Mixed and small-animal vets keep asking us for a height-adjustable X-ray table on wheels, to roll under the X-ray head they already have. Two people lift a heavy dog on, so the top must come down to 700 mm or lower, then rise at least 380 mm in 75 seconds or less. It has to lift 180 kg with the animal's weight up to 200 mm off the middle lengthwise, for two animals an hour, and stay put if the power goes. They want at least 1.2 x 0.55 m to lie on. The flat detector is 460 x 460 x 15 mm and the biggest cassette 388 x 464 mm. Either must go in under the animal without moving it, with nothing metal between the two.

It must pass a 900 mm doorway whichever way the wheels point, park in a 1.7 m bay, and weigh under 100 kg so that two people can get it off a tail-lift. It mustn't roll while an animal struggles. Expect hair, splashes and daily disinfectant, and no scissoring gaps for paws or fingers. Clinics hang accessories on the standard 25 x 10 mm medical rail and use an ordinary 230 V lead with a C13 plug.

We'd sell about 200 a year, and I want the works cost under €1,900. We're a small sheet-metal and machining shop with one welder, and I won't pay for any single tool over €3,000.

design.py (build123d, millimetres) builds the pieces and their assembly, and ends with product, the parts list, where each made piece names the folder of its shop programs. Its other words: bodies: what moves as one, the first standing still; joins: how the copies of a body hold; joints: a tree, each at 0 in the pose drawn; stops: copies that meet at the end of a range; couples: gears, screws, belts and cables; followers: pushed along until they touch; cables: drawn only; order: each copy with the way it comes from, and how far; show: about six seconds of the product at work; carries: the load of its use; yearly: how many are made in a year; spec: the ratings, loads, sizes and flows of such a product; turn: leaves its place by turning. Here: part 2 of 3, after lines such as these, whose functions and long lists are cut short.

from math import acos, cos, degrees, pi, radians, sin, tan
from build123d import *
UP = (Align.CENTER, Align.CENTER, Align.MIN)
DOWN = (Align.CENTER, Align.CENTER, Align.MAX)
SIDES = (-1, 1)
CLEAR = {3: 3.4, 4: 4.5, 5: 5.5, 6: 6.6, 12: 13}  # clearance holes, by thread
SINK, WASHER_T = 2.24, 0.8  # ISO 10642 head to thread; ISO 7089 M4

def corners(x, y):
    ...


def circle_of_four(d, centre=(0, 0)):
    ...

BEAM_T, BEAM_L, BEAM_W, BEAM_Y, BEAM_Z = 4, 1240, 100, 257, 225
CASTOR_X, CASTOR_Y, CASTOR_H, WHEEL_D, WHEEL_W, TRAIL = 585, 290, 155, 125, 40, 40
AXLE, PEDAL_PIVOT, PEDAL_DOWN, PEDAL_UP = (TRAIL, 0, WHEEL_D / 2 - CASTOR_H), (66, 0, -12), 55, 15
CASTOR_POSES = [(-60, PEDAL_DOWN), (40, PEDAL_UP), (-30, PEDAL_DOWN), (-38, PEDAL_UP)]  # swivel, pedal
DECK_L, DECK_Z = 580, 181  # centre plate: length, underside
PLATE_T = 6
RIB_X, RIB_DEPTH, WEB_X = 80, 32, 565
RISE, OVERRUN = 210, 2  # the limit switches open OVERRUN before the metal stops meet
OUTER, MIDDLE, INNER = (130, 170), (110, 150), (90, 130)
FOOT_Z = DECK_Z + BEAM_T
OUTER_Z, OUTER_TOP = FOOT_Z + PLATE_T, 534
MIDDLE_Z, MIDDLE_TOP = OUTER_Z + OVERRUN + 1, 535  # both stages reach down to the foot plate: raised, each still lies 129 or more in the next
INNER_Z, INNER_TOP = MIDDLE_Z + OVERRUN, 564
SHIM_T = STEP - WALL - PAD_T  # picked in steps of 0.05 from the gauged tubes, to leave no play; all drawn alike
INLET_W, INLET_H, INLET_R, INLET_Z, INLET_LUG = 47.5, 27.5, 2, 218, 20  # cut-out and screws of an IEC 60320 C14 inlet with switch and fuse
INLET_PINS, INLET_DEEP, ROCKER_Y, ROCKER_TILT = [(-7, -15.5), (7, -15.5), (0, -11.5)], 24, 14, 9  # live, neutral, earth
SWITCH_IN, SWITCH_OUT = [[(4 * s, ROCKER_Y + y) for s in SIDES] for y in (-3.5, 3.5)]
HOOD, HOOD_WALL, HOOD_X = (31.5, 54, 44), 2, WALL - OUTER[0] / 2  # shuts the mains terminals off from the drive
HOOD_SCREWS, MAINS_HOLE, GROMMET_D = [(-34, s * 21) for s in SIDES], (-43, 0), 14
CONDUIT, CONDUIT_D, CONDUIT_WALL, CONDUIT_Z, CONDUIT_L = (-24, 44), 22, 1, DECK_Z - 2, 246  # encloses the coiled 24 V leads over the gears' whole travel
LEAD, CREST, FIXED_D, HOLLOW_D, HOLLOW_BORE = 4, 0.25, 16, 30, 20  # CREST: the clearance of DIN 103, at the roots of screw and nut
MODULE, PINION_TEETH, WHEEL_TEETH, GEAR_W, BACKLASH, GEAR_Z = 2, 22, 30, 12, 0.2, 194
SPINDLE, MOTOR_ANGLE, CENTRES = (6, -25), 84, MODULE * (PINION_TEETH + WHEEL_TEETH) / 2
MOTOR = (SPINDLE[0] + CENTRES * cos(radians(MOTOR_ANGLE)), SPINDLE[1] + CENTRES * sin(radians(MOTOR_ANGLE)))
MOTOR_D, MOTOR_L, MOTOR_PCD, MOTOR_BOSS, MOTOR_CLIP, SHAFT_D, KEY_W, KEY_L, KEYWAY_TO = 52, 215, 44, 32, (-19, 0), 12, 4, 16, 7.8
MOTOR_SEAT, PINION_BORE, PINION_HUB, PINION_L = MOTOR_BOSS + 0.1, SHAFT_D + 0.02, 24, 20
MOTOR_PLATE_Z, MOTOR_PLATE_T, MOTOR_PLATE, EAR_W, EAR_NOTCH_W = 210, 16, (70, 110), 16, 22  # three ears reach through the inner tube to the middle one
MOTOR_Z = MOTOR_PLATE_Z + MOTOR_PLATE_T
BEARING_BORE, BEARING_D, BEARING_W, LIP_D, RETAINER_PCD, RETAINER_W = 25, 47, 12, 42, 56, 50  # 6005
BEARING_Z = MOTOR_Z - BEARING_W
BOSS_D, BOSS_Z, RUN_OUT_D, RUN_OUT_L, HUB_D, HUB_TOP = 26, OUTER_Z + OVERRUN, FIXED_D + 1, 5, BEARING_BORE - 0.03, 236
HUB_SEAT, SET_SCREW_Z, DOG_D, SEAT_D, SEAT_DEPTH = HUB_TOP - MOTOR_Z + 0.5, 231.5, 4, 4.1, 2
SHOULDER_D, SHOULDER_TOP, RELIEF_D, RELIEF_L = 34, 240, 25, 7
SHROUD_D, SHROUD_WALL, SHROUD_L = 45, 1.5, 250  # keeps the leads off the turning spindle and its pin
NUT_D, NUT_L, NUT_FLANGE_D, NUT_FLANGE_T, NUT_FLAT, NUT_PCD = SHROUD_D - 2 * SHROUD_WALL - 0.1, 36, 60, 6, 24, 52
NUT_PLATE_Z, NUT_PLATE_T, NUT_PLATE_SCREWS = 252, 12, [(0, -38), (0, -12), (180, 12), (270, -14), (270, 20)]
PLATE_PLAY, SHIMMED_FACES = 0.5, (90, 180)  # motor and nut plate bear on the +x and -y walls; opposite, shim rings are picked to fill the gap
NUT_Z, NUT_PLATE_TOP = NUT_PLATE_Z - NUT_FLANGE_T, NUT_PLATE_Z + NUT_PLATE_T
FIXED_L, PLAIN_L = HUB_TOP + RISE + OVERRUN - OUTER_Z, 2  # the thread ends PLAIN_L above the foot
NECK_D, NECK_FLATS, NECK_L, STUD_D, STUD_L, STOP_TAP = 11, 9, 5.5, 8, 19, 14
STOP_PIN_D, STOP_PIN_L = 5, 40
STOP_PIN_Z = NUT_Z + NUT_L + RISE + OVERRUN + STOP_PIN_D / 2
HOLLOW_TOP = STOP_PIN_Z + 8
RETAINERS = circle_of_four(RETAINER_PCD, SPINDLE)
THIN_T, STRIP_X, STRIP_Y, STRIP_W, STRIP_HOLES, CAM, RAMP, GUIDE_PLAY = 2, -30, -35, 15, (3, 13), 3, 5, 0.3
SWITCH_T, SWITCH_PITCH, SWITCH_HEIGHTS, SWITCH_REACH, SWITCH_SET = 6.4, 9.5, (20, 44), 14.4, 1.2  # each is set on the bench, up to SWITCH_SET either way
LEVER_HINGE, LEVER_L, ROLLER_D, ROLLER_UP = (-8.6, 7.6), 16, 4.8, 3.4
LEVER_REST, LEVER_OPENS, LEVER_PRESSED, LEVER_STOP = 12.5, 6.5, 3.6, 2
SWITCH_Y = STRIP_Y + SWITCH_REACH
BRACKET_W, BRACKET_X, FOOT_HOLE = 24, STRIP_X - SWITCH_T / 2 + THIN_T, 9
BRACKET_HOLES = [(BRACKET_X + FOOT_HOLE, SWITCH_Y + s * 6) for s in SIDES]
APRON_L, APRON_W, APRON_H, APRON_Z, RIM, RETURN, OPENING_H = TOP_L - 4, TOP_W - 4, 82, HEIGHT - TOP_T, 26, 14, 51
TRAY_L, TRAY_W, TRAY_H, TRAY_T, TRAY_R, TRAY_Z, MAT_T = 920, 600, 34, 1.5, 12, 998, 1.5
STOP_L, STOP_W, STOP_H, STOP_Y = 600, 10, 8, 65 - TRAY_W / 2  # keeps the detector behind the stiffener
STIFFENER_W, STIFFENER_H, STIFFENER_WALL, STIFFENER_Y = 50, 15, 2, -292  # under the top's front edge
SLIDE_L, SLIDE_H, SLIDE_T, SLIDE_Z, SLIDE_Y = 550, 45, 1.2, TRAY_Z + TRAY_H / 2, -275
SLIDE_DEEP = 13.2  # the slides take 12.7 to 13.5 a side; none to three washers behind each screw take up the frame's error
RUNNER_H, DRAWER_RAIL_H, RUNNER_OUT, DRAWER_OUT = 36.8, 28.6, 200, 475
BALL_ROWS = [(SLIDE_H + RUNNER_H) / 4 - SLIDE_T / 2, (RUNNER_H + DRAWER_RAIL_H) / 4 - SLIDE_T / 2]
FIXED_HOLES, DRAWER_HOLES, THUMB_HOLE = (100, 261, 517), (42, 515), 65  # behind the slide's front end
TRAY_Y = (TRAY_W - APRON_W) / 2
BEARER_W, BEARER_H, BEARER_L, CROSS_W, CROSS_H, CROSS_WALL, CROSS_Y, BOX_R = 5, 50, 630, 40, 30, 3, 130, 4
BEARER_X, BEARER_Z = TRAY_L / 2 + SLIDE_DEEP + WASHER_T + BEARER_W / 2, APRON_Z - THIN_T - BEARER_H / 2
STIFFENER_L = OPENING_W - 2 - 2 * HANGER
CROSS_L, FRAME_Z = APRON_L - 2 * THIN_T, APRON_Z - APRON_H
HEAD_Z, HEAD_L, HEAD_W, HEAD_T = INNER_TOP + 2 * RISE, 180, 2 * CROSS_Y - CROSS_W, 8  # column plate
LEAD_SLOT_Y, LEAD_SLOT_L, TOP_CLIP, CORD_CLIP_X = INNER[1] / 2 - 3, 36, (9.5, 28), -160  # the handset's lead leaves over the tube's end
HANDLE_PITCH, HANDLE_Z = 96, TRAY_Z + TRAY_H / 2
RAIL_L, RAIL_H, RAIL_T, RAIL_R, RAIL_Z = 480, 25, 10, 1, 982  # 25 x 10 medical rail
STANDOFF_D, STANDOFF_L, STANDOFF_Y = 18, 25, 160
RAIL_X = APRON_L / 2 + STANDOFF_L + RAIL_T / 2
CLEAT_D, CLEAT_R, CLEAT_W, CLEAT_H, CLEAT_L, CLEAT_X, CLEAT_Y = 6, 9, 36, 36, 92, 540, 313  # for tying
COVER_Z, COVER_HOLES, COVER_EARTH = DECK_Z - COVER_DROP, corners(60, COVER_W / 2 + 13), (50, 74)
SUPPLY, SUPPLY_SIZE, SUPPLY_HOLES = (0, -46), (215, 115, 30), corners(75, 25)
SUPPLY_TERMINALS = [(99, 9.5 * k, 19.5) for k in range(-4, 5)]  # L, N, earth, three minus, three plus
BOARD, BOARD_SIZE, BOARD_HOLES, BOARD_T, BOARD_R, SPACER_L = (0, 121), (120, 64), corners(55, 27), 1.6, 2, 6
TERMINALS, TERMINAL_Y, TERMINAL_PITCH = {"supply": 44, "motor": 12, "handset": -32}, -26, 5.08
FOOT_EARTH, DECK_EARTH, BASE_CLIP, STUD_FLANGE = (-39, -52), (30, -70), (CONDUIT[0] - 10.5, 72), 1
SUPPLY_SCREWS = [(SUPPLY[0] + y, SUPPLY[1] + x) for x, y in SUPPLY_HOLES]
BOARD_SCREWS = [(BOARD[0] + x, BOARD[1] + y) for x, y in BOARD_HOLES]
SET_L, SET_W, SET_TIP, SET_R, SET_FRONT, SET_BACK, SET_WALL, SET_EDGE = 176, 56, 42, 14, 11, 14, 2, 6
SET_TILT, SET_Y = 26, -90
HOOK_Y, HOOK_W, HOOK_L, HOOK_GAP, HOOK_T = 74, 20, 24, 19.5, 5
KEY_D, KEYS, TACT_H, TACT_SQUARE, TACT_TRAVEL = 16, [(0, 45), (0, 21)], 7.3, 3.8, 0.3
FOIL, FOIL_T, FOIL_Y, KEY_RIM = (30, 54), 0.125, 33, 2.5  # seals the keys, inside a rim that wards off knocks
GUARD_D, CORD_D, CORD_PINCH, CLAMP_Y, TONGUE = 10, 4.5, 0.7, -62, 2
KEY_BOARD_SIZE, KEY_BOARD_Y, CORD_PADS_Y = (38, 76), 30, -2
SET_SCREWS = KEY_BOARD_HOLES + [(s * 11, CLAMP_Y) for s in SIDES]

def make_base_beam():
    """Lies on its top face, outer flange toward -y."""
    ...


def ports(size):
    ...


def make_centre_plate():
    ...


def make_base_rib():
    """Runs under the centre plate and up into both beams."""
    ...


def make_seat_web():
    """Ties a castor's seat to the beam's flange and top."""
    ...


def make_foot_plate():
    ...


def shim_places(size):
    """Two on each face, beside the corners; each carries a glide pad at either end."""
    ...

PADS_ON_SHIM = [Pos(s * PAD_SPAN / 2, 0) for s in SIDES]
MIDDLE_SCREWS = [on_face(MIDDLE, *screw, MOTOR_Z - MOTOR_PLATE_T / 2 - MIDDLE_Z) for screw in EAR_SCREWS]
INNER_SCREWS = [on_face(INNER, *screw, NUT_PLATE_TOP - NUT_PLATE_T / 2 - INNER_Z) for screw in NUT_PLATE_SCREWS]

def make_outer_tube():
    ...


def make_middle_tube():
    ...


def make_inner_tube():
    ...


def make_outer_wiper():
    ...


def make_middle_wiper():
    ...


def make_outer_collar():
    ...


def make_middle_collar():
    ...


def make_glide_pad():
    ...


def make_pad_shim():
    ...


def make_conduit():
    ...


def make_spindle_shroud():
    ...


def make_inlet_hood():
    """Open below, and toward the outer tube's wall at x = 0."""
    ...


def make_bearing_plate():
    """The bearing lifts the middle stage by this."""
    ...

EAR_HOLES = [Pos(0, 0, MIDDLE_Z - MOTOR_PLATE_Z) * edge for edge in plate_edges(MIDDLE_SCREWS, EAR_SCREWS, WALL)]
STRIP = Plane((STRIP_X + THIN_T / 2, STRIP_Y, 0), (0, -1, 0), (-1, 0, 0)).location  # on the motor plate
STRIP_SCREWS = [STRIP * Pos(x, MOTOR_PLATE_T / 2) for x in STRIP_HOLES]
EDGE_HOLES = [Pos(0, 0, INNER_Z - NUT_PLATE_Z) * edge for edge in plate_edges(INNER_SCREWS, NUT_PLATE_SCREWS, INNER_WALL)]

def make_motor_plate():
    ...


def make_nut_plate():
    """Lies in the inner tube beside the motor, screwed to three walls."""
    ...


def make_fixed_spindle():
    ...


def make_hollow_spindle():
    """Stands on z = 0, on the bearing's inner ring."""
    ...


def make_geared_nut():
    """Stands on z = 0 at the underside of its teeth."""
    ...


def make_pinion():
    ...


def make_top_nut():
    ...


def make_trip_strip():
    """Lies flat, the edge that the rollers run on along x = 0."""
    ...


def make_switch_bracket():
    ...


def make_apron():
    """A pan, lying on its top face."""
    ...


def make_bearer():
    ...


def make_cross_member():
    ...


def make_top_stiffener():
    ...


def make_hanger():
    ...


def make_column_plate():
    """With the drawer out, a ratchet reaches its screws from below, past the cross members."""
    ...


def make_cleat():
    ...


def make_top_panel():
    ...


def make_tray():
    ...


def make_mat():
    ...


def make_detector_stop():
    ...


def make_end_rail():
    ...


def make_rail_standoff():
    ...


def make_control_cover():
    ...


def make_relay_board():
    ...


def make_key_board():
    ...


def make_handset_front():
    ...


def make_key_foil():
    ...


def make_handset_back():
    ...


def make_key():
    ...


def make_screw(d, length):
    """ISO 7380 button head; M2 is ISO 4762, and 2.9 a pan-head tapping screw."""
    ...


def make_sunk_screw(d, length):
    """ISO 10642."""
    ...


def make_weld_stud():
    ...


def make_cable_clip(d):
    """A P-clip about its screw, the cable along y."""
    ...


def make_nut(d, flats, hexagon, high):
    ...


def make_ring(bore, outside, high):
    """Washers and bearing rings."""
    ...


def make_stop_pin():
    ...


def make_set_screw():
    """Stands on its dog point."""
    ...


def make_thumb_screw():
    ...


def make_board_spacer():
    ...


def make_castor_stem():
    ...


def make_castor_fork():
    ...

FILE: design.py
def make_castor_wheel():
    with BuildPart() as wheel:
        Cylinder(46, WHEEL_W + 3.6)
        chamfer(wheel.edges().filter_by(GeomType.CIRCLE), 3, 12)
        Hole(4.1)
    return wheel.part


def make_castor_tyre():
    with BuildPart() as tyre:
        Cylinder(WHEEL_D / 2, WHEEL_W)
        fillet(tyre.edges().filter_by(GeomType.CIRCLE), 8)
        Hole(46)
    return tyre.part

def make_castor_pedal():
    """About its pivot; trodden down, its end bears on the tread."""
    with BuildPart() as pedal:
        with Locations((23, 0, 0)):
            Box(58, 10, WHEEL_W + 3.6)
        fillet(pedal.edges(), 3)
        Hole(2.6)
    return pedal.part


def slide_rail(height, web, lip, balls=()):
    """A channel along +y from the slide's front end, its web at x = web. Rows of balls are drawn as bars."""
    with BuildPart() as rail:
        with BuildSketch(Plane.XZ):
            with Locations(((web + lip) / 2, 0)):
                RectangleRounded(abs(lip - web), height, 0.5)
                with Locations((SLIDE_T if lip > web else -SLIDE_T, 0)):
                    Rectangle(abs(lip - web), height - 2 * SLIDE_T, mode=Mode.SUBTRACT)
            for z in BALL_ROWS:
                with Locations((8, z), (8, -z)):
                    Circle(1.8 if balls else 1.85, mode=Mode.ADD if balls else Mode.SUBTRACT)
        extrude(amount=-SLIDE_L)
    return rail.part


def make_slide_fixed_rail():
    with BuildPart() as rail:
        add(slide_rail(SLIDE_H, 0, 11))
        with Locations(*[Location((0, y, 0), (0, 90, 0)) for y in FIXED_HOLES]):
            Hole(CLEAR[4] / 2)
    return rail.part


def make_slide_runner():
    with BuildPart() as rail:
        add(slide_rail(RUNNER_H, 3.8, 11.2, balls=True))
        with Locations(*[Location((0, y + RUNNER_OUT, 0), (0, 90, 0)) for y in (*FIXED_HOLES[:2], -RUNNER_OUT + 40, -RUNNER_OUT + 75)]):
            Hole(5)
    return rail.part


def make_slide_catch():
    with BuildPart() as catch:
        with Locations((3.4, -12, 0)):
            Box(3.2, 24, RUNNER_H - 4)
        fillet(catch.edges().filter_by(Axis.X).group_by(Axis.Y)[0], 6)
    return catch.part


def make_slide_drawer_rail():
    with BuildPart() as rail:
        add(slide_rail(DRAWER_RAIL_H, SLIDE_DEEP, 5.6))
        with Locations(*[Location((SLIDE_DEEP, y, 0), (0, 90, 0)) for y in (*DRAWER_HOLES, THUMB_HOLE)]):
            Cylinder(3, 4, align=DOWN)  # tapped collars
            Hole(2)
    return rail.part


def make_handle():
    with BuildPart() as handle:
        with BuildLine() as bow:
            ThreePointArc((-62, 4), (0, -22), (62, 4))
        with BuildSketch(Plane(bow.line @ 0, (0, 0, 1), bow.line % 0)):
            Ellipse(6, 4)
        sweep()
        split(bisect_by=Plane.XZ)
        with Locations(*[Location((s * HANDLE_PITCH / 2, 0, 0), (90, 0, 0)) for s in SIDES]):
            Cylinder(4.5, 8, align=UP)
            Hole(2, 7)
    return handle.part


def make_motor():
    with BuildPart() as motor:
        Cylinder(MOTOR_D / 2, MOTOR_L, align=UP)
        fillet(motor.edges().sort_by(Axis.Z)[-1], 2)
        Cylinder(MOTOR_BOSS / 2, 4, align=DOWN)
        Hole(7.6, 10)
        with Locations(*circle_of_four(MOTOR_PCD)):
            Hole(2.5, 10)
        with Locations((0, 0, MOTOR_L)), GridLocations(0, 30, 1, 2):
            Box(4.8, 0.8, 7, align=UP)  # terminals
        with Locations((*MOTOR_CLIP, MOTOR_L)):
            Hole(2, 7)
    return motor.part


def make_parallel_key():
    with BuildPart() as key:
        with BuildSketch(Plane.YZ.offset(3.5)):
            with Locations((0, PINION_L / 2)):
                SlotOverall(KEY_L, KEY_W, rotation=90)
        extrude(amount=KEY_W)
    return key.part


def make_motor_shaft():
    with BuildPart() as shaft:
        with Locations((0, 0, PINION_L)):
            Cylinder(7.5, MOTOR_Z - GEAR_Z - PINION_L + 10, align=UP)
            Cylinder(SHAFT_D / 2, PINION_L - 0.3, align=DOWN)
        add(make_parallel_key(), mode=Mode.SUBTRACT)
        Hole(2.5, 12)
    return shaft.part


def make_limit_switch():
    with BuildPart() as case:
        with Locations((0, 2.2)):
            Box(19.8, 10.2, SWITCH_T)
        with GridLocations(SWITCH_PITCH, 0, 2, 1):
            Hole(1.2)
        with Locations((-8, -6), (0.8, -6), (8, -6)):
            Box(0.5, 6.4, 3.2)
        with Locations(LEVER_HINGE):
            Cylinder(0.65, 3.8, mode=Mode.SUBTRACT)
    return case.part


def make_switch_lever():
    with BuildPart() as lever:
        Cylinder(0.6, 3.6)
        with Locations((LEVER_L / 2, 0)):
            Box(LEVER_L, 0.3, 3.6)
        with Locations((LEVER_L, ROLLER_UP / 2)):
            Box(2, ROLLER_UP, 3.6)
        with Locations((LEVER_L, ROLLER_UP)):
            Cylinder(ROLLER_D / 2, 3)
    return lever.part


def make_mains_inlet():
    with BuildPart() as inlet:
        with BuildSketch():
            RectangleRounded(31, 51.5, 2)
            SlotCenterToCenter(2 * INLET_LUG, 10)
        extrude(amount=3)
        with Locations(*[(s * INLET_LUG, 0, 3) for s in SIDES]):
            CounterSinkHole(CLEAR[3] / 2, 3 * SINK / 2, counter_sink_angle=90)
        with BuildSketch():
            RectangleRounded(INLET_H - 0.4, INLET_W - 0.4, INLET_R + 0.3)
        extrude(amount=-INLET_DEEP)
        with BuildSketch(Plane.XY.offset(3)):
            Polygon((-12.3, -21.8), (12.3, -21.8), (12.3, -10.2), (7.3, -5.2), (-7.3, -5.2), (-12.3, -10.2), align=None)
        extrude(amount=-16.5, mode=Mode.SUBTRACT)
        with Locations(*INLET_PINS):
            Box(2, 4, 14, align=DOWN)
        with Locations((0, 0.3, 3)):
            Box(24, 8, 2, mode=Mode.SUBTRACT)  # fuse drawer
        with Locations((0, ROCKER_Y, 3)):
            Box(19.2, 13, 18, mode=Mode.SUBTRACT)
        with Locations(*[(*tab, -INLET_DEEP) for tab in INLET_PINS + SWITCH_IN + SWITCH_OUT]):
            Box(0.8, 4.8, 8, align=DOWN)
    return inlet.part


def make_mains_rocker():
    with BuildPart() as rocker:
        with BuildSketch(Plane.XZ):
            Polygon((-8.2, -3), (8.2, -3), (8.8, 3.2), (0, 1.8), (-8.8, 3.2), align=None)
        extrude(amount=6.3, both=True)
    return rocker.part


def make_power_supply():
    with BuildPart() as supply:
        Box(*SUPPLY_SIZE, align=UP)
        with Locations((SUPPLY_SIZE[0] / 2, 0, 17)):
            Box(34, SUPPLY_SIZE[1], 13, align=UP, mode=Mode.SUBTRACT)
        with Locations(*SUPPLY_TERMINALS):
            Cylinder(3.3, 2.5, align=DOWN)
        with Locations(*SUPPLY_HOLES):
            Hole(2, 5)
    return supply.part


def make_grommet():
    with BuildPart() as grommet:
        Cylinder(GROMMET_D / 2, PLATE_T, align=DOWN)
        Cylinder(GROMMET_D / 2 + 2, 2, align=UP)
        with Locations((0, 0, -PLATE_T)):
            Cone(GROMMET_D / 2 - 0.5, GROMMET_D / 2 + 0.7, 3, align=DOWN)
        Hole(GROMMET_D / 2 - 2)
    return grommet.part


def make_cord_guard():
    with BuildPart() as guard:
        Cone(6.5, 3.5, 40, align=UP)
        Cylinder(GUARD_D / 2, SET_WALL, align=DOWN)
        with Locations((0, 0, -SET_WALL)):
            Cylinder(6.5, 2, align=DOWN)
        Hole(CORD_D / 2)
    return guard.part


def make_earth_tag():
    with BuildPart() as tag:
        Cylinder(4, 0.8, align=UP)
        with Locations((6, 0)):
            Box(6, 4, 0.8, align=UP)
        with Locations(Location((7, 0, 2), (0, 90, 0))):
            Cylinder(2, 10, align=UP)
        Hole(2.15)
    return tag.part


def make_key_switch():
    with BuildPart() as body:
        Box(12, 12, 3.5, align=UP)
        with Locations((0, 0, 3.5)):
            Hole(3.5, 1.3)
    return body.part


def make_key_plunger():
    with BuildPart() as plunger:
        with Locations((0, 0, 2.2 + TACT_TRAVEL)):
            Cylinder(3.4, 1.8, align=UP)
            Box(TACT_SQUARE, TACT_SQUARE, TACT_H - 2.2 - TACT_TRAVEL, align=UP)
    return plunger.part


# Places, with the table raised
FLIP = Rot(180, 0, 0)
MID, TOP = Pos(0, 0, RISE), Pos(0, 0, 2 * RISE)

CASTORS = [Pos(x, y, CASTOR_H) * Rot(0, 0, pose[0]) for (x, y), pose in zip(corners(CASTOR_X, CASTOR_Y), CASTOR_POSES)]
PEDALS = [c * Pos(PEDAL_PIVOT) * Rot(0, pose[1], 0) * Rot(90, 0, 0) for c, pose in zip(CASTORS, CASTOR_POSES)]
WHEELS = [c * Location(AXLE, (90, 0, 0)) for c in CASTORS]
PINION = MID * Pos(*MOTOR, GEAR_Z) * Rot(0, 0, MOTOR_ANGLE + 180 + 180 / PINION_TEETH)
SWITCHES = [TOP * Plane((STRIP_X, SWITCH_Y, NUT_PLATE_TOP + z), (0, 0, 1), (1, 0, 0)).location for z in SWITCH_HEIGHTS]
SWITCH_SCREWS = [w * Pos(s * SWITCH_PITCH / 2, 0, SWITCH_T / 2) for w in SWITCHES for s in SIDES]
LEVERS = [s * Pos(LEVER_HINGE) * Rot(0, 0, a) for s, a in zip(SWITCHES, (LEVER_PRESSED, LEVER_OPENS))]

INLET = Plane((-OUTER[0] / 2, 0, INLET_Z), (0, 0, 1), (-1, 0, 0)).location
ROCKER = INLET * Pos(0, ROCKER_Y, 2) * Rot(0, -ROCKER_TILT, 0)
MIDDLE_TUBE, INNER_TUBE = MID * Pos(0, 0, MIDDLE_Z), TOP * Pos(0, 0, INNER_Z)
SHIM_SEATS = [tube * p for tube, size in ((MIDDLE_TUBE, MIDDLE), (INNER_TUBE, INNER)) for p in shim_places(size)]
PLATE_SHIMS = [MID * Pos(0, 0, MOTOR_PLATE_Z) * EAR_HOLES[1], TOP * Pos(0, 0, NUT_PLATE_Z) * EDGE_HOLES[2]]
SLIDES = [Pos(s * (TRAY_L / 2 + SLIDE_DEEP), SLIDE_Y, SLIDE_Z) * Rot(0, 90 + 90 * s, 0) for s in SIDES]
RUNNERS = [s * Pos(0, -RUNNER_OUT) for s in SLIDES]
DRAWER_RAILS = [s * Pos(0, -DRAWER_OUT) for s in SLIDES]
TRAY = Pos(0, TRAY_Y - DRAWER_OUT, TRAY_Z)
STANDOFFS = [Location((x, y, RAIL_Z), (0, 90 if x > 0 else -90, 0)) for x, y in corners(APRON_L / 2, STANDOFF_Y)]
COVER = Pos(0, 0, COVER_Z)
POWER = COVER * Pos(*SUPPLY, TRAY_T) * Rot(0, 0, 90)
RELAYS = COVER * Pos(*BOARD, TRAY_T + SPACER_L) * Rot(0, 0, 180)
STUDS = [Pos(x, y, DECK_Z) * FLIP for x, y in (*COVER_HOLES, DECK_EARTH, BASE_CLIP)]
EARTHS = [Pos(*FOOT_EARTH, FOOT_Z) * Rot(0, 0, 90) * FLIP, STUDS[4] * Pos(0, 0, STUD_FLANGE) * Rot(0, 0, -90), COVER * Pos(*COVER_EARTH, TRAY_T) * Rot(0, 0, 180)]
CLIP_SIZES = (5, 5, 3, 4)  # each a size under its lead, which it grips
CLIPS = [STUDS[5] * Pos(0, 0, STUD_FLANGE), MID * Pos(*MOTOR, MOTOR_Z + MOTOR_L) * Pos(MOTOR_CLIP) * Rot(0, 0, 135),
         Pos(*TOP_CLIP, HEAD_Z) * Rot(0, 180, 0), Pos(CORD_CLIP_X, CROSS_Y, FRAME_Z) * Rot(0, 0, 90) * FLIP]
WASHERS = [*[s * Pos(0, 0, TRAY_T) for s in STUDS[:4]], *[c * Pos(0, 0, 2.4) for c in CLIPS], *[COVER * Pos(p) * FLIP for p in SUPPLY_SCREWS]]
ON_WASHERS = [w * Pos(0, 0, WASHER_T) for w in WASHERS]
HANG = (RAIL_H / 2 - RAIL_R) * cos(radians(SET_TILT)) + (RAIL_T / 2 - RAIL_R) * sin(radians(SET_TILT)) + RAIL_R  # rail's middle to the hook's roof
HANDSET = Pos(-RAIL_X, SET_Y, RAIL_Z) * Rot(0, -SET_TILT, 0) * Plane((0, 0, 0), (0, -1, 0), (-1, 0, 0)).location * Pos(0, HANG - HOOK_Y, SET_BACK + HOOK_GAP / 2)
GUARD = HANDSET * Location((0, -SET_L / 2, 0), (90, 0, 0))

if __name__ == "__main__":
    m4, m4_short, m4_nut, washer = make_screw(4, 8), make_screw(4, 6), make_nut(4, 7, 3.2, 5), make_ring(4.3, 9, WASHER_T)
    pad, shim, web = make_glide_pad(), make_pad_shim(), make_seat_web()
    assembly = Compound(children=[
        Pos(0, 0, DECK_Z) * make_centre_plate(),  # Centre plate-1
        *[Rot(0, 0, a) * Pos(0, -BEAM_Y, BEAM_Z) * Rot(0, 180, 0) * make_base_beam() for a in (0, 180)],  # Base beam
        *[Plane.YZ * Pos(0, DECK_Z, s * RIB_X - PLATE_T / 2) * make_base_rib() for s in SIDES],  # Base rib
        *[Rot(0, 0, a) * Plane.YZ.offset(s * WEB_X - BEAM_T / 2).location * web for a in (180, 0) for s in SIDES],  # Seat web
        *[c * make_castor_stem() for c in CASTORS],  # Castor stem
        *[c * make_castor_fork() for c in CASTORS],  # Castor fork
        *[w * make_castor_wheel() for w in WHEELS],  # Castor wheel
        *[w * make_castor_tyre() for w in WHEELS],  # Castor tyre
        *[p * make_castor_pedal() for p in PEDALS],  # Castor pedal
        *[c * Pos(0, 0, BEAM_T) * make_nut(12, 18, 10.8, 14.4) for c in CASTORS],  # Castor nut
        Pos(0, 0, FOOT_Z) * make_foot_plate(),  # Foot plate-1
        Pos(0, 0, OUTER_Z) * make_outer_tube(),  # Outer tube-1
        Pos(0, 0, OUTER_TOP) * make_outer_wiper(),  # Outer wiper-1
        Pos(0, 0, OUTER_TOP) * make_outer_collar(),  # Outer collar-1
        INLET * make_mains_inlet(),  # Mains inlet-1
        ROCKER * make_mains_rocker(),  # Mains rocker-1
        *[INLET * Pos(s * INLET_LUG, 0, 3) * make_sunk_screw(3, 8) for s in SIDES],  # Inlet screw
        Pos(HOOD_X, 0, OUTER_Z) * make_inlet_hood(),  # Inlet hood-1
        *[Pos(x, y, FOOT_Z) * FLIP * make_screw(2.9, 13) for x, y in HOOD_SCREWS],  # Hood screw
        Pos(*MAINS_HOLE, FOOT_Z) * FLIP * make_grommet(),  # Mains grommet-1
        Pos(*CONDUIT, CONDUIT_Z) * make_conduit(),  # Conduit-1
        *[Pos(x, y, DECK_Z) * FLIP * make_screw(6, 30) for x, y in ports(OUTER)],  # Foot screw
        Pos(*SPINDLE, OUTER_Z) * make_fixed_spindle(),  # Fixed spindle-1
        Pos(*SPINDLE, FOOT_Z) * FLIP * make_ring(8.4, 16, 1.6),  # Spindle washer-1
        Pos(*SPINDLE, FOOT_Z - 1.6) * FLIP * make_nut(8, 13, 6.8, 9.2),  # Spindle lock nut-1
        Pos(*SPINDLE, OUTER_Z + FIXED_L) * make_ring(6.4, 18, 1.6),  # Stop washer-1
        Pos(*SPINDLE, OUTER_Z + FIXED_L + 1.6) * make_screw(6, 12),  # Stop screw-1
        MID * Pos(0, 0, MOTOR_PLATE_Z) * make_motor_plate(),  # Motor plate-1
        MIDDLE_TUBE * make_middle_tube(),  # Middle tube-1
        MID * Pos(0, 0, MIDDLE_TOP) * make_middle_wiper(),  # Middle wiper-1
        MID * Pos(0, 0, MIDDLE_TOP) * make_middle_collar(),  # Middle collar-1
        *[p * shim for p in SHIM_SEATS],  # Pad shim
        *[p * end * Pos(0, 0, SHIM_T) * pad for p in SHIM_SEATS for end in PADS_ON_SHIM],  # Glide pad
        *[MIDDLE_TUBE * p * make_sunk_screw(5, 16) for p in MIDDLE_SCREWS],  # Motor plate screw
        MID * Pos(*SPINDLE, BEARING_Z) * make_ring(36.2, BEARING_D, BEARING_W),  # Bearing outer ring-1
        MID * Pos(*SPINDLE, BEARING_Z) * make_ring(BEARING_BORE, 36, BEARING_W),  # Bearing inner ring-1
        MID * Pos(*SPINDLE, MOTOR_Z) * make_bearing_plate(),  # Bearing plate-1
        *[MID * Pos(x, y, MOTOR_Z + THIN_T) * make_screw(4, 12) for x, y in RETAINERS],  # Bearing screw
        MID * Pos(*SPINDLE, MOTOR_Z) * make_hollow_spindle(),  # Hollow spindle-1
        MID * Pos(*SPINDLE, GEAR_Z) * make_geared_nut(),  # Geared nut-1
        *[MID * Pos(*SPINDLE, SET_SCREW_Z) * Rot(0, 90 * s, 0) * Pos(0, 0, HUB_D / 2 - SEAT_DEPTH) * make_set_screw() for s in SIDES],  # Set screw
        MID * Pos(*SPINDLE, STOP_PIN_Z) * Rot(0, 90, 0) * Pos(0, 0, STOP_PIN_L / 2) * make_stop_pin(),  # Stop pin-1
        MID * Pos(*MOTOR, MOTOR_Z) * make_motor(),  # Gear motor-1
        *[MID * Pos(x, y, MOTOR_PLATE_Z) * FLIP * make_screw(5, 25) for x, y in circle_of_four(MOTOR_PCD, MOTOR)],  # Motor screw
        PINION * make_motor_shaft(),  # Motor shaft-1
        PINION * make_parallel_key(),  # Parallel key-1
        PINION * make_pinion(),  # Pinion-1
        PINION * FLIP * make_ring(5.3, 15, 1),  # Pinion washer-1
        PINION * FLIP * Pos(0, 0, 1) * make_screw(5, 10),  # Pinion screw-1
        MID * Pos(0, 0, MOTOR_PLATE_Z) * STRIP * make_trip_strip(),  # Trip strip-1
        *[MID * Pos(0, 0, MOTOR_PLATE_Z) * p * Pos(0, 0, THIN_T) * m4 for p in STRIP_SCREWS],  # Strip screw
        TOP * Pos(0, 0, NUT_PLATE_Z) * make_nut_plate(),  # Nut plate-1
        TOP * Pos(*SPINDLE, NUT_Z) * make_top_nut(),  # Top nut-1
        *[TOP * Pos(x, y, NUT_Z) * FLIP * make_screw(4, 16) for x, y in circle_of_four(NUT_PCD, SPINDLE)],  # Top nut screw
        TOP * Pos(*SPINDLE, NUT_PLATE_TOP) * make_spindle_shroud(),  # Spindle shroud-1
        TOP * Pos(BRACKET_X, SWITCH_Y, NUT_PLATE_TOP) * Rot(0, 0, 90) * make_switch_bracket(),  # Switch bracket-1
        *[TOP * Pos(x, y, NUT_PLATE_TOP + THIN_T) * m4 for x, y in BRACKET_HOLES],  # Bracket screw
        *[s * make_limit_switch() for s in SWITCHES],  # Limit switch
        *[s * make_switch_lever() for s in LEVERS],  # Switch lever
        *[s * FLIP * Pos(0, 0, SWITCH_T + THIN_T) * make_screw(2, 12) for s in SWITCH_SCREWS],  # Switch screw
        *[s * make_nut(2, 4, 1.6, 1.6) for s in SWITCH_SCREWS],  # Switch nut
        INNER_TUBE * make_inner_tube(),  # Inner tube-1
        *[INNER_TUBE * p * make_sunk_screw(5, 12) for p in INNER_SCREWS],  # Nut plate screw
        *[p * make_ring(5, 10, PLATE_PLAY) for p in PLATE_SHIMS],  # Plate shim
        Pos(0, 0, APRON_Z) * Rot(0, 180, 0) * make_apron(),  # Apron-1
        *[Pos(s * BEARER_X, 0, BEARER_Z) * make_bearer() for s in SIDES],  # Bearer
        *[Pos(0, s * CROSS_Y, FRAME_Z + CROSS_H / 2) * make_cross_member() for s in SIDES],  # Cross member
        Pos(0, 0, HEAD_Z) * make_column_plate(),  # Column plate-1
        *[Pos(x, y, HEAD_Z + HEAD_T) * make_sunk_screw(6, 25) for x, y in ports(INNER)],  # Head screw
        *[Pos(x, y, FRAME_Z - CLEAT_D / 2) * make_cleat() for x, y in corners(CLEAT_X, CLEAT_Y)],  # Cleat
        Pos(0, 0, APRON_Z) * make_top_panel(),  # Top panel-1
        Pos(0, STIFFENER_Y, APRON_Z - STIFFENER_H / 2) * make_top_stiffener(),  # Top stiffener-1
        *[Rot(0, 0, 90 - 90 * s) * Pos(STIFFENER_L / 2, s * STIFFENER_Y, APRON_Z) * Rot(-90, 0, 0) * make_hanger() for s in SIDES],  # Hanger
        *[Pos(s * RAIL_X, 0, RAIL_Z) * make_end_rail() for s in SIDES],  # End rail
        *[s * make_rail_standoff() for s in STANDOFFS],  # Rail standoff
        *[s * FLIP * Pos(0, 0, THIN_T) * make_screw(6, 35) for s in STANDOFFS],  # Rail screw
        *[s * make_slide_fixed_rail() for s in SLIDES],  # Slide fixed rail
        *[s * make_slide_runner() for s in RUNNERS],  # Slide runner
        *[s * make_slide_catch() for s in RUNNERS],  # Slide catch
        *[s * make_slide_drawer_rail() for s in DRAWER_RAILS],  # Slide drawer rail
        *[s * Location((SLIDE_T, y, 0), (0, 90, 0)) * m4 for s in SLIDES for y in FIXED_HOLES],  # Slide screw
        *[s * Location((0, y, 0), (0, -90, 0)) * washer for s in SLIDES for y in FIXED_HOLES],  # Slide washer
        TRAY * make_tray(),  # Tray-1
        TRAY * Pos(0, 0, TRAY_T) * make_mat(),  # Mat-1
        TRAY * Pos(0, STOP_Y, TRAY_T + MAT_T) * make_detector_stop(),  # Detector stop-1
        *[s * Location((SLIDE_DEEP + TRAY_T, y, 0), (0, 90, 0)) * m4_short for s in DRAWER_RAILS for y in DRAWER_HOLES],  # Tray screw
        *[s * Location((SLIDE_DEEP + TRAY_T, THUMB_HOLE, 0), (0, 90, 0)) * make_thumb_screw() for s in DRAWER_RAILS],  # Thumb screw
        TRAY * Pos(0, -TRAY_W / 2, HANDLE_Z - TRAY_Z) * make_handle(),  # Handle-1
        *[TRAY * Location((s * HANDLE_PITCH / 2, TRAY_T - TRAY_W / 2, HANDLE_Z - TRAY_Z), (-90, 0, 0)) * m4 for s in SIDES],  # Handle screw
        POWER * make_power_supply(),  # Power supply-1
        *[w * m4_short for w in ON_WASHERS[8:]],  # Supply screw
        *[COVER * Pos(x, y, TRAY_T) * make_board_spacer() for x, y in BOARD_SCREWS],  # Board spacer
        *[COVER * Pos(p) * FLIP * make_nut(3, 5.5, 2.4, 2.4) for p in BOARD_SCREWS],  # Spacer nut
        RELAYS * make_relay_board(),  # Relay board-1
        *[RELAYS * Pos(x, y, BOARD_T) * make_screw(3, 6) for x, y in BOARD_HOLES],  # Board screw
        *[s * make_weld_stud() for s in STUDS],  # Weld stud
        *[e * make_earth_tag() for e in EARTHS],  # Earth tag

        *[e * Pos(0, 0, 0.8) * make_ring(4.1, 7.6, 0.9) for e in EARTHS[:2]],  # Earth washer
        EARTHS[0] * Pos(0, 0, 1.7) * m4_short,  # Earth screw-1
        EARTHS[2] * Pos(0, 0, -TRAY_T) * FLIP * m4,  # Earth stud-1
        *[p * m4_nut for p in (EARTHS[1] * Pos(0, 0, 1.7), EARTHS[2] * Pos(0, 0, 0.8))],  # Earth nut
        *[c * make_cable_clip(CLIP_SIZES[0]) for c in CLIPS[:2]],  # Base clip
        CLIPS[2] * make_cable_clip(CLIP_SIZES[2]),  # Top clip-1

        CLIPS[3] * make_cable_clip(CLIP_SIZES[3]),  # Cord clip-1
        *[w * washer for w in WASHERS],  # Washer
        *[w * m4 for w in ON_WASHERS[5:8]],  # Clip screw
        *[w * m4_nut for w in ON_WASHERS[:5]],  # Stud nut
        COVER * make_control_cover(),  # Control cover-1
        GUARD * make_cord_guard(),  # Cord guard-1
        HANDSET * make_handset_back(),  # Handset back-1
        HANDSET * make_handset_front(),  # Handset front-1
        HANDSET * Pos(0, FOIL_Y, SET_FRONT) * make_key_foil(),  # Key foil-1
        HANDSET * Pos(0, KEY_BOARD_Y, -BOARD_T) * make_key_board(),  # Key board-1
        *[HANDSET * Pos(k) * make_key_switch() for k in KEYS],  # Key switch
        *[HANDSET * Pos(k) * make_key_plunger() for k in KEYS],  # Key plunger
        *[HANDSET * Pos(*k, TACT_H - 2.5) * make_key() for k in KEYS],  # Key
        *[HANDSET * Pos(x, y, 8 - SET_BACK) * FLIP * make_screw(2.9, 13) for x, y in SET_SCREWS],  # Handset screw
    ])


def copies(*names):
    """copies("Key 2", "Mat-1") gives Key-1, Key-2, Mat-1."""
    return [c for name in names for piece, _, n in [name.rpartition(" ")] for c in ([f"{piece}-{k + 1}" for k in range(int(n))] if n.isdigit() else [name])]


def at(place, *point):
    return list((place * Pos(*point)).position)


def way(place, *direction):
    return list((place * Pos(*direction)).position - place.position)


def thread(male, d, pitch, start, end):
    return {"male": male, "d": d, "pitch": pitch, "from": start, "to": end}


def put(direction, travel, *names):
    return {"put": copies(*names), "from": direction, "travel": travel}


def pad_steps(shims):
    return [step for k in shims for step in (put(way(SHIM_SEATS[k], *Z), 10, SHIMS[k]), put(way(SHIM_SEATS[k], *Z), 10, *PADS[2 * k:2 * k + 2]))]


def joint(name, kind, on, place, axis, span=None, **more):
    return {"name": name, "type": kind, "on": on, "moves": name, "at": at(place), "axis": way(place, *axis), **({"range": span} if span else {}), **more}


def cable(d, colour, *points):
    """Through (body, point), heading from each point's predecessor to its successor."""
    ways = [Vector(points[min(k + 1, len(points) - 1)][1]) - Vector(points[max(k - 1, 0)][1]) for k in range(len(points))]
    return {"d": d, "finish": f"{colour} plastic", "through": [[body, list(p), list(w.normalized())] for (body, p), w in zip(points, ways)]}


def coil(points, radius, turns):
    """Four points a turn on a helix round the curve through the points."""
    line, steps = Spline(*points), 4 * turns
    return [tuple(line @ (k / steps) + Vector(0, radius, 0).rotate(Axis((0, 0, 0), line % (k / steps)), 90 * k)) for k in range(steps + 1)]


def inlet_tab(tab, behind=8):
    return "base", at(INLET, *tab, -INLET_DEEP - behind)


def earth_tag(k):
    return "base", at(EARTHS[k], 17, 0, 2)


def in_clip(k, body, *along):
    d = CLIP_SIZES[k]
    return [(body, at(CLIPS[k], d / 2 + 8, y, d / 2 + 1.2)) for y in along]


def terminal(name, pole):
    """The way into one pole of a screw terminal."""
    return [("base", at(RELAYS, TERMINALS[name] - pole * TERMINAL_PITCH, out - TERMINAL_Y, BOARD_T + up)) for out, up in ((14, 8), (0, 4))]


X, Y, Z, NX, NY, NZ = [1, 0, 0], [0, 1, 0], [0, 0, 1], [-1, 0, 0], [0, -1, 0], [0, 0, -1]
WHITE, GREY, EARTH_GREEN, STEEL = "white paint", "#b4b4b2 plastic", "green and yellow", "mild steel S235"
MADE = {
    (STEEL, WHITE): ["Base beam", "Centre plate", "Base rib", "Seat web", "Apron", "Bearer", "Cross member", "Top stiffener", "Hanger"],
    ("structural steel S355", WHITE): ["Cleat", "Column plate"],
    ("steel DC01", WHITE): ["Tray", "Control cover"],
    (STEEL, "black zinc steel"): ["Foot plate"],
    (STEEL, "zinc steel"): ["Nut plate", "Bearing plate", "Trip strip", "Switch bracket"],
    ("aluminium 6063-T6", "aluminium"): ["End rail"],
    ("aluminium 6061-T6", "aluminium"): ["Outer tube", "Middle tube", "Inner tube", "Motor plate", "Rail standoff"],
    ("steel C45", "steel"): ["Fixed spindle", "Hollow spindle", "Pinion"],
    ("phosphor bronze", "bronze"): ["Geared nut", "Top nut"],
    ("acetal (POM)", "white plastic"): ["Glide pad"],
    ("PET", "white plastic"): ["Pad shim", "Key foil"],
    ("PVC", GREY): ["Conduit", "Spindle shroud"],
    ("ABS V0", "black plastic"): ["Inlet hood"],
    ("PA12", GREY): ["Outer collar", "Middle collar"],
    ("PA12", "#b4b4b2 paint"): ["Handset front", "Handset back"],
    ("PA12", "dark grey plastic"): ["Key"],
    ("phenolic laminate", "white plastic"): ["Top panel"],
    ("rubber NBR", "black rubber"): ["Mat", "Detector stop"],
    ("rubber NBR", "grey rubber"): ["Outer wiper", "Middle wiper"],
    ("FR4", "green plastic"): ["Relay board", "Key board"],
}
STANDARD = {
    "ISO4762 M2x12": ["Switch screw"], "ISO7380 M3x6": ["Board screw"], "TAPPING 2.9x13": ["Handset screw", "Hood screw"],
    "ISO7380 M4x6": ["Supply screw", "Tray screw", "Earth screw"],
    "ISO7380 M4x8": ["Slide screw", "Strip screw", "Bracket screw", "Handle screw", "Clip screw", "Earth stud"],
    "ISO7380 M4x12": ["Bearing screw"], "ISO7380 M4x16": ["Top nut screw"], "ISO7380 M5x10": ["Pinion screw"], "ISO7380 M5x25": ["Motor screw"],
    "ISO7380 M6x12": ["Stop screw"], "ISO7380 M6x30": ["Foot screw"], "ISO7380 M6x35": ["Rail screw"],
    "ISO10642 M3x8": ["Inlet screw"], "ISO10642 M5x12": ["Nut plate screw"], "ISO10642 M5x16": ["Motor plate screw"], "ISO10642 M6x25": ["Head screw"],
    "ISO4032 M2": ["Switch nut"], "ISO4032 M3": ["Spacer nut"], "ISO10511 M4": ["Earth nut", "Stud nut"], "ISO7040 M8": ["Spindle lock nut"],
    "ISO7040 M12": ["Castor nut"], "ISO7089 M4": ["Washer", "Slide washer"], "ISO7089 M8": ["Spindle washer"],
}
UNITS = {  # each piece: material, finish, grams
    "swivel castor 125 x 40, 155 high, steel fork, M12 x 25, brake, 200 kg": {
        "Castor stem": ("zinc steel", "zinc steel", 90), "Castor fork": ("zinc steel", "zinc steel", 820), "Castor wheel": ("PA6", "#48494b plastic", 250),
        "Castor tyre": ("rubber", "#7c7d7e rubber", 230), "Castor pedal": ("zinc steel", "zinc steel", 110)},
    "ball-bearing drawer slide 45 x 550, full extension, 40 kg, 14 N hold-in detent, drawer rail tapped M4": {
        "Slide fixed rail": ("zinc steel", "zinc steel", 295), "Slide runner": ("zinc steel", "zinc steel", 280),
        "Slide catch": ("POM", "black plastic", 3), "Slide drawer rail": ("zinc steel", "zinc steel", 220)},
    "planetary gear motor 52 mm, 24 V 220 W at 10% duty, 65 rpm, 21 N m, keyed shaft": {
        "Gear motor": ("steel", "black paint", 2100), "Motor shaft": ("steel C45", "steel", 50)},
    "deep-groove ball bearing 6005-2RS, 25 x 47 x 12": {"Bearing outer ring": ("bearing steel", "steel", 50), "Bearing inner ring": ("bearing steel", "steel", 30)},
    "subminiature microswitch with roller lever, 20 x 10, 5 A": {"Limit switch": ("PBT", "black plastic", 1.6), "Switch lever": ("stainless steel 301", "stainless steel", 0.3)},
    "tactile switch 12 x 12 x 7.3, square head, 5 N, 24 V 50 mA": {"Key switch": ("PA6", "black plastic", 0.9), "Key plunger": ("POM", "grey plastic", 0.1)},
    "IEC appliance inlet with switch and 3.15 A slow fuse, C14, 10 A, screwed": {
        "Mains inlet": ("PA6", "grey plastic", 27), "Mains rocker": ("PC", "black plastic", 1.5)},
    "enclosed power supply 24 V 350 W, 14.6 A, constant-current overload limit, 215 x 115 x 30": {"Power supply": ("aluminium", "aluminium", 760)},
    "bow handle, 96 mm centres, M4": {"Handle": ("zinc", "chrome", 60)},
    "thumb screw M4 x 6, plastic head": {"Thumb screw": ("steel", "black plastic", 2)},
    "round-ended feather key 4 x 4 x 16, steel": {"Parallel key": ("steel C45", "steel", 2)},
    "dog-point set screw ISO 4028 M6 x 8": {"Set screw": ("steel", "blackened steel", 1)},
    "slotted spring pin ISO 8752 5 x 40, heavy duty, 17.54 kN": {"Stop pin": ("spring steel", "blackened steel", 3.7)},
    "large washer ISO7093 M5, 15 x 1": {"Pinion washer": ("zinc steel", "zinc steel", 1.2)},
    "shim ring 5 x 10 x 0.5, steel, DIN 988": {"Plate shim": ("steel", "steel", 0.2)},
    "spring lock washer M4, DIN 127": {"Earth washer": ("spring steel", "zinc steel", 0.2)},
    "weld stud M4 x 12, ISO 13918 PT, steel 4.8, copper plated": {"Weld stud": ("steel", "copper", 1.2)},
    "nylon P-clip 5 mm, M4": {"Base clip": ("PA6", "black plastic", 0.7)},
    "nylon P-clip 4 mm, M4": {"Cord clip": ("PA6", "white plastic", 0.6)},
    "nylon P-clip 3 mm, M4": {"Top clip": ("PA6", "black plastic", 0.6)},
    "large washer ISO7093 M6, 18 x 1.6": {"Stop washer": ("zinc steel", "zinc steel", 2.8)},
    "male-female hexagon standoff M3 x 6 + 6, brass": {"Board spacer": ("brass", "brass", 1.4)},
    "crimp ring terminal M4, 0.5-1.5 mm2": {"Earth tag": ("copper, tinned", "tin", 0.6)},
    "rubber grommet 14 x 10, 6 mm panel": {"Mains grommet": ("rubber", "black rubber", 1)},
    "strain relief sleeve for a 4.5 mm cord, 10 mm hole": {"Cord guard": ("rubber", "#a8a8a6 rubber", 3)},
}
THREADS = {  # the 4 mm leads are trapezoidal (DIN 103), the hollow spindle's left-handed; listed by size and pitch only
    "Fixed spindle": [thread(True, FIXED_D, LEAD, [0, 0, PLAIN_L], [0, 0, FIXED_L]), thread(True, STUD_D, 1.25, [0, 0, -NECK_L - 2], [0, 0, -STUD_L])],
    "Geared nut": [thread(False, FIXED_D, LEAD, [0, 0, BOSS_Z + RUN_OUT_L - GEAR_Z], [0, 0, HUB_TOP - GEAR_Z])],
    "Hollow spindle": [thread(True, HOLLOW_D, LEAD, [0, 0, SHOULDER_TOP + RELIEF_L - MOTOR_Z], [0, 0, HOLLOW_TOP - MOTOR_Z])],
    "Top nut": [thread(False, HOLLOW_D, LEAD, [0, 0, 0], [0, 0, NUT_L])],
    "Castor stem": [thread(True, 12, 1.75, [0, 0, 0], [0, 0, 25])],
    "Gear motor": [*[thread(False, 5, 0.8, [x, y, 0], [x, y, 10]) for x, y in circle_of_four(MOTOR_PCD)],
                   thread(False, 4, 0.7, [*MOTOR_CLIP, MOTOR_L], [*MOTOR_CLIP, MOTOR_L - 7])],
    "Motor shaft": [thread(False, 5, 0.8, [0, 0, 0.3], [0, 0, 12])],
    "Slide drawer rail": [thread(False, 4, 0.7, [SLIDE_DEEP, y, 0], [SLIDE_DEEP - 4, y, 0]) for y in (*DRAWER_HOLES, THUMB_HOLE)],
    "Weld stud": [thread(True, 4, 0.7, [0, 0, 2], [0, 0, 12])],
    "Set screw": [thread(True, 6, 1, [0, 0, 3], [0, 0, 8])],
    "Thumb screw": [thread(True, 4, 0.7, [0, 0, 0], [0, 0, -6])],
    "Handle": [thread(False, 4, 0.7, [s * HANDLE_PITCH / 2, 0, 0], [s * HANDLE_PITCH / 2, -7, 0]) for s in SIDES],
    "Power supply": [thread(False, 4, 0.7, [x, y, 0], [x, y, 4]) for x, y in SUPPLY_HOLES],  # its screws may go in no deeper
    "Board spacer": [thread(True, 3, 0.5, [0, 0, 0], [0, 0, -6]), thread(False, 3, 0.5, [0, 0, SPACER_L], [0, 0, 1])],
}
pieces = {name: {"folder": name.lower().replace(" ", "_"), "material": material, "finish": finish} for (material, finish), names in MADE.items() for name in names}
pieces |= {name: {"bought": sold} for sold, names in STANDARD.items() for name in names}
pieces |= {name: {"bought": sold, "material": m, "finish": f, "grams": g} for sold, unit in UNITS.items() for name, (m, f, g) in unit.items()}
for name, listed in THREADS.items():
    pieces[name]["threads"] = listed

PADS, SHIMS = copies("Glide pad 32"), copies("Pad shim 16")
SLIDE_UNIT = ("Slide fixed rail", "Slide runner", "Slide catch", "Slide drawer rail")
CASTOR_UNIT = ("Castor stem", "Castor fork", "Castor wheel", "Castor tyre", "Castor pedal")
SPINDLE_TURN = 360 / LEAD  # degrees for each millimetre that a stage moves
GEARING = WHEEL_TEETH / PINION_TEETH
STAGE = [-RISE - OVERRUN, OVERRUN]
TO_PAN = [("base", (*MAINS_HOLE, z)) for z in (OUTER_Z + 6, DECK_Z - 8)]
UP_THE_CONDUIT = [*in_clip(0, "base", -12, 5), ("base", (*CONDUIT, CONDUIT_Z - 3)), ("base", (*CONDUIT, CONDUIT_Z + CONDUIT_L)), *in_clip(1, "middle", 5, -8)]
ALONG_THE_SHROUD = [("top", at(TOP, -12, -8, NUT_PLATE_TOP + z)) for z in (70, SHROUD_L - 20, SHROUD_L + 10)]  # tied to it
TO_THE_CORD = [*in_clip(2, "top", -12, 5), *[("top", (0, LEAD_SLOT_Y + y, HEAD_Z + z)) for y, z in ((-17, -3), (-8, 3), (8, 3), (14, -8))], ("top", (-30, 95, FRAME_Z - 4))]
CORD = [(-632, -90, 745), (-590, -85, 650), (-550, -70, 560), (-490, -45, 520), (-385, 0, 525), (-295, 50, 575), (-228, 105, 660), (CORD_CLIP_X - 14, 140, 755)]
KEY_AXIS = way(HANDSET, 0, 0, 1)

product = {
    "name": "Mobile veterinary X-ray table",
    "yearly": 200,
    "pieces": pieces,
    "bodies": {
        "base": ["Centre plate-1"],
        "middle": PADS[:16] + SHIMS[:8] + copies(
            "Motor plate-1", "Middle tube-1", "Middle wiper-1", "Middle collar-1", "Motor plate screw 3", "Bearing outer ring-1", "Bearing plate-1",
            "Bearing screw 4", "Gear motor-1", "Motor screw 4", "Trip strip-1", "Strip screw 2", "Base clip-2", "Washer-6", "Clip screw-1", "Plate shim-1"),
        "motor": copies("Motor shaft-1", "Parallel key-1", "Pinion-1", "Pinion washer-1", "Pinion screw-1"),
        "spindle": copies("Hollow spindle-1", "Geared nut-1", "Bearing inner ring-1", "Set screw 2", "Stop pin-1"),
        "top": PADS[16:] + SHIMS[8:] + copies(
            "Inner tube-1", "Nut plate-1", "Top nut-1", "Top nut screw 4", "Spindle shroud-1", "Switch bracket-1", "Bracket screw 2", "Limit switch 2",
            "Switch screw 4", "Switch nut 4", "Nut plate screw 5", "Apron-1", "Bearer 2", "Cross member 2", "Column plate-1", "Head screw 4", "Cleat 4",
            "Top panel-1", "Top stiffener-1", "Hanger 2", "End rail 2", "Rail standoff 4", "Rail screw 4", "Slide fixed rail 2", "Slide screw 6",
            "Slide washer 6", "Top clip-1", "Cord clip-1", "Washer-7", "Washer-8", "Clip screw-2", "Clip screw-3", "Plate shim-2"),
        "mains switch": ["Mains rocker-1"],
        "lower limit": ["Switch lever-1"],
        "upper limit": ["Switch lever-2"],
        "left runner": ["Slide runner-1", "Slide catch-1"],
        "right runner": ["Slide runner-2", "Slide catch-2"],
        "drawer": copies("Tray-1", "Slide drawer rail 2", "Mat-1", "Detector stop-1", "Tray screw 4", "Thumb screw 2", "Handle-1", "Handle screw 2"),
        "handset": copies("Handset back-1", "Handset front-1", "Key foil-1", "Key board-1", "Key switch 2", "Handset screw 6", "Cord guard-1"),
        "up key": ["Key-1", "Key plunger-1"],
        "down key": ["Key-2", "Key plunger-2"],
        **{f"{body} {k}": [f"Castor {part}-{k}" for part in parts] for k in range(1, 5)
           for body, parts in (("swivel", ["fork"]), ("wheel", ["wheel", "tyre"]), ("brake", ["pedal"]))},
    },
    "joins": [  # every screw in the column also takes medium threadlocker, which is not listed as glue
        *[[a, b, "weld"] for a in copies("Base beam 2") for b in copies("Centre plate-1", "Base rib 2")],  # MIG, as all welds
        *[[a, "Centre plate-1", "weld"] for a in copies("Base rib 2")],
        *[[a, f"Base beam-{k // 2 + 1}", "weld"] for k, a in enumerate(copies("Seat web 4"))],
        *[[a, "Apron-1", "weld"] for a in copies("Bearer 2", "Cross member 2", "Cleat 4")],
        *[[a, b, "weld"] for a in copies("Cross member 2") for b in copies("Bearer 2", "Column plate-1")],
        *[[f"Hanger-{k}", b, "weld"] for k in (1, 2) for b in ("Top stiffener-1", f"Bearer-{k}")],  # ground flush on top
        *[[a, "Centre plate-1", "weld"] for a in copies("Weld stud 6")],  # by stud gun, which leaves no mark above
        ["Outer tube-1", "Outer collar-1", "glue"], ["Middle tube-1", "Middle collar-1", "glue"],  # epoxy
        ["Outer collar-1", "Outer wiper-1", "glue"], ["Middle collar-1", "Middle wiper-1", "glue"],  # contact adhesive
        ["Conduit-1", "Foot plate-1", "glue"], ["Spindle shroud-1", "Top nut-1", "glue"],  # epoxy
        ["Mains grommet-1", "Foot plate-1", "snap"],
        *[[a, "Middle tube-1" if k < 16 else "Inner tube-1", "press"] for k, a in enumerate(PADS)],
        ["Bearing inner ring-1", "Geared nut-1", "press"], ["Stop pin-1", "Hollow spindle-1", "press"],
        ["Top panel-1", "Apron-1", "glue"], ["Top stiffener-1", "Top panel-1", "glue"],  # polyurethane adhesive
        ["Mat-1", "Tray-1", "glue"], ["Detector stop-1", "Mat-1", "glue"], ["Key foil-1", "Handset front-1", "glue"],  # contact adhesive
        *[[f"Key switch-{k}", "Key board-1", "solder"] for k in (1, 2)],
    ],
    "joints": [
        joint("middle", "slide", "base", MIDDLE_TUBE, Z, STAGE),
        joint("motor", "hinge", "middle", PINION, NZ, [s * SPINDLE_TURN * GEARING for s in STAGE]),
        joint("spindle", "hinge", "middle", MID * Pos(*SPINDLE, BEARING_Z), Z, [s * SPINDLE_TURN for s in STAGE]),
        joint("top", "slide", "middle", INNER_TUBE, Z, STAGE),
        joint("mains switch", "hinge", "base", ROCKER, Y, [0, 2 * ROCKER_TILT]),
        *[joint(name, "hinge", "top", lever, NZ, [angle - LEVER_REST, angle - LEVER_STOP])
          for name, lever, angle in zip(("lower limit", "upper limit"), LEVERS, (LEVER_PRESSED, LEVER_OPENS))],
        # the drawer runs on both runners and the slides' detents hold it shut; listed on the left one only
        *[joint(name, "slide", "top", place, NY, [-RUNNER_OUT, SLIDE_L / 2 - RUNNER_OUT]) for name, place in zip(("left runner", "right runner"), RUNNERS)],
        joint("drawer", "slide", "left runner", DRAWER_RAILS[0], NY, [RUNNER_OUT - DRAWER_OUT, SLIDE_L / 2 + RUNNER_OUT - DRAWER_OUT]),
        joint("handset", "slide", "top", HANDSET, Y, [0, 30], loose=True),
        *[joint(name, "slide", "handset", HANDSET * Pos(*k, TACT_H), NZ, [0, TACT_TRAVEL]) for name, k in zip(("up key", "down key"), KEYS)],
        *[j for k, (castor, wheel, pedal, (_, angle)) in enumerate(zip(CASTORS, WHEELS, PEDALS, CASTOR_POSES), 1) for j in (
            joint(f"swivel {k}", "hinge", "base", castor, Z),
            joint(f"wheel {k}", "hinge", f"swivel {k}", wheel, Z),
            joint(f"brake {k}", "hinge", f"swivel {k}", pedal, NZ, [PEDAL_UP - angle, PEDAL_DOWN - angle], holds_by=[f"Castor pedal-{k}", f"Castor fork-{k}"]))],
    ],
    "couples": [
        {"follows": "spindle", "drive": "motor", "ratio": 1 / GEARING, "between": ["Geared nut-1", "Pinion-1"]},
        {"follows": "middle", "drive": "spindle", "ratio": 1 / SPINDLE_TURN, "between": ["Fixed spindle-1", "Geared nut-1"]},
        {"follows": "top", "drive": "spindle", "ratio": 1 / SPINDLE_TURN, "between": ["Top nut-1", "Hollow spindle-1"], "left": True},
    ],
    "followers": [{"joint": name, "between": [f"Switch lever-{k}", "Trip strip-1"], "toward": -1} for k, name in ((1, "lower limit"), (2, "upper limit"))],

    "stops": [
        {"joint": "motor", "at": STAGE[0] * SPINDLE_TURN * GEARING, "between": ["Geared nut-1", "Foot plate-1"]},
        {"joint": "motor", "at": STAGE[1] * SPINDLE_TURN * GEARING, "between": ["Top nut-1", "Stop pin-1"]},
    ],
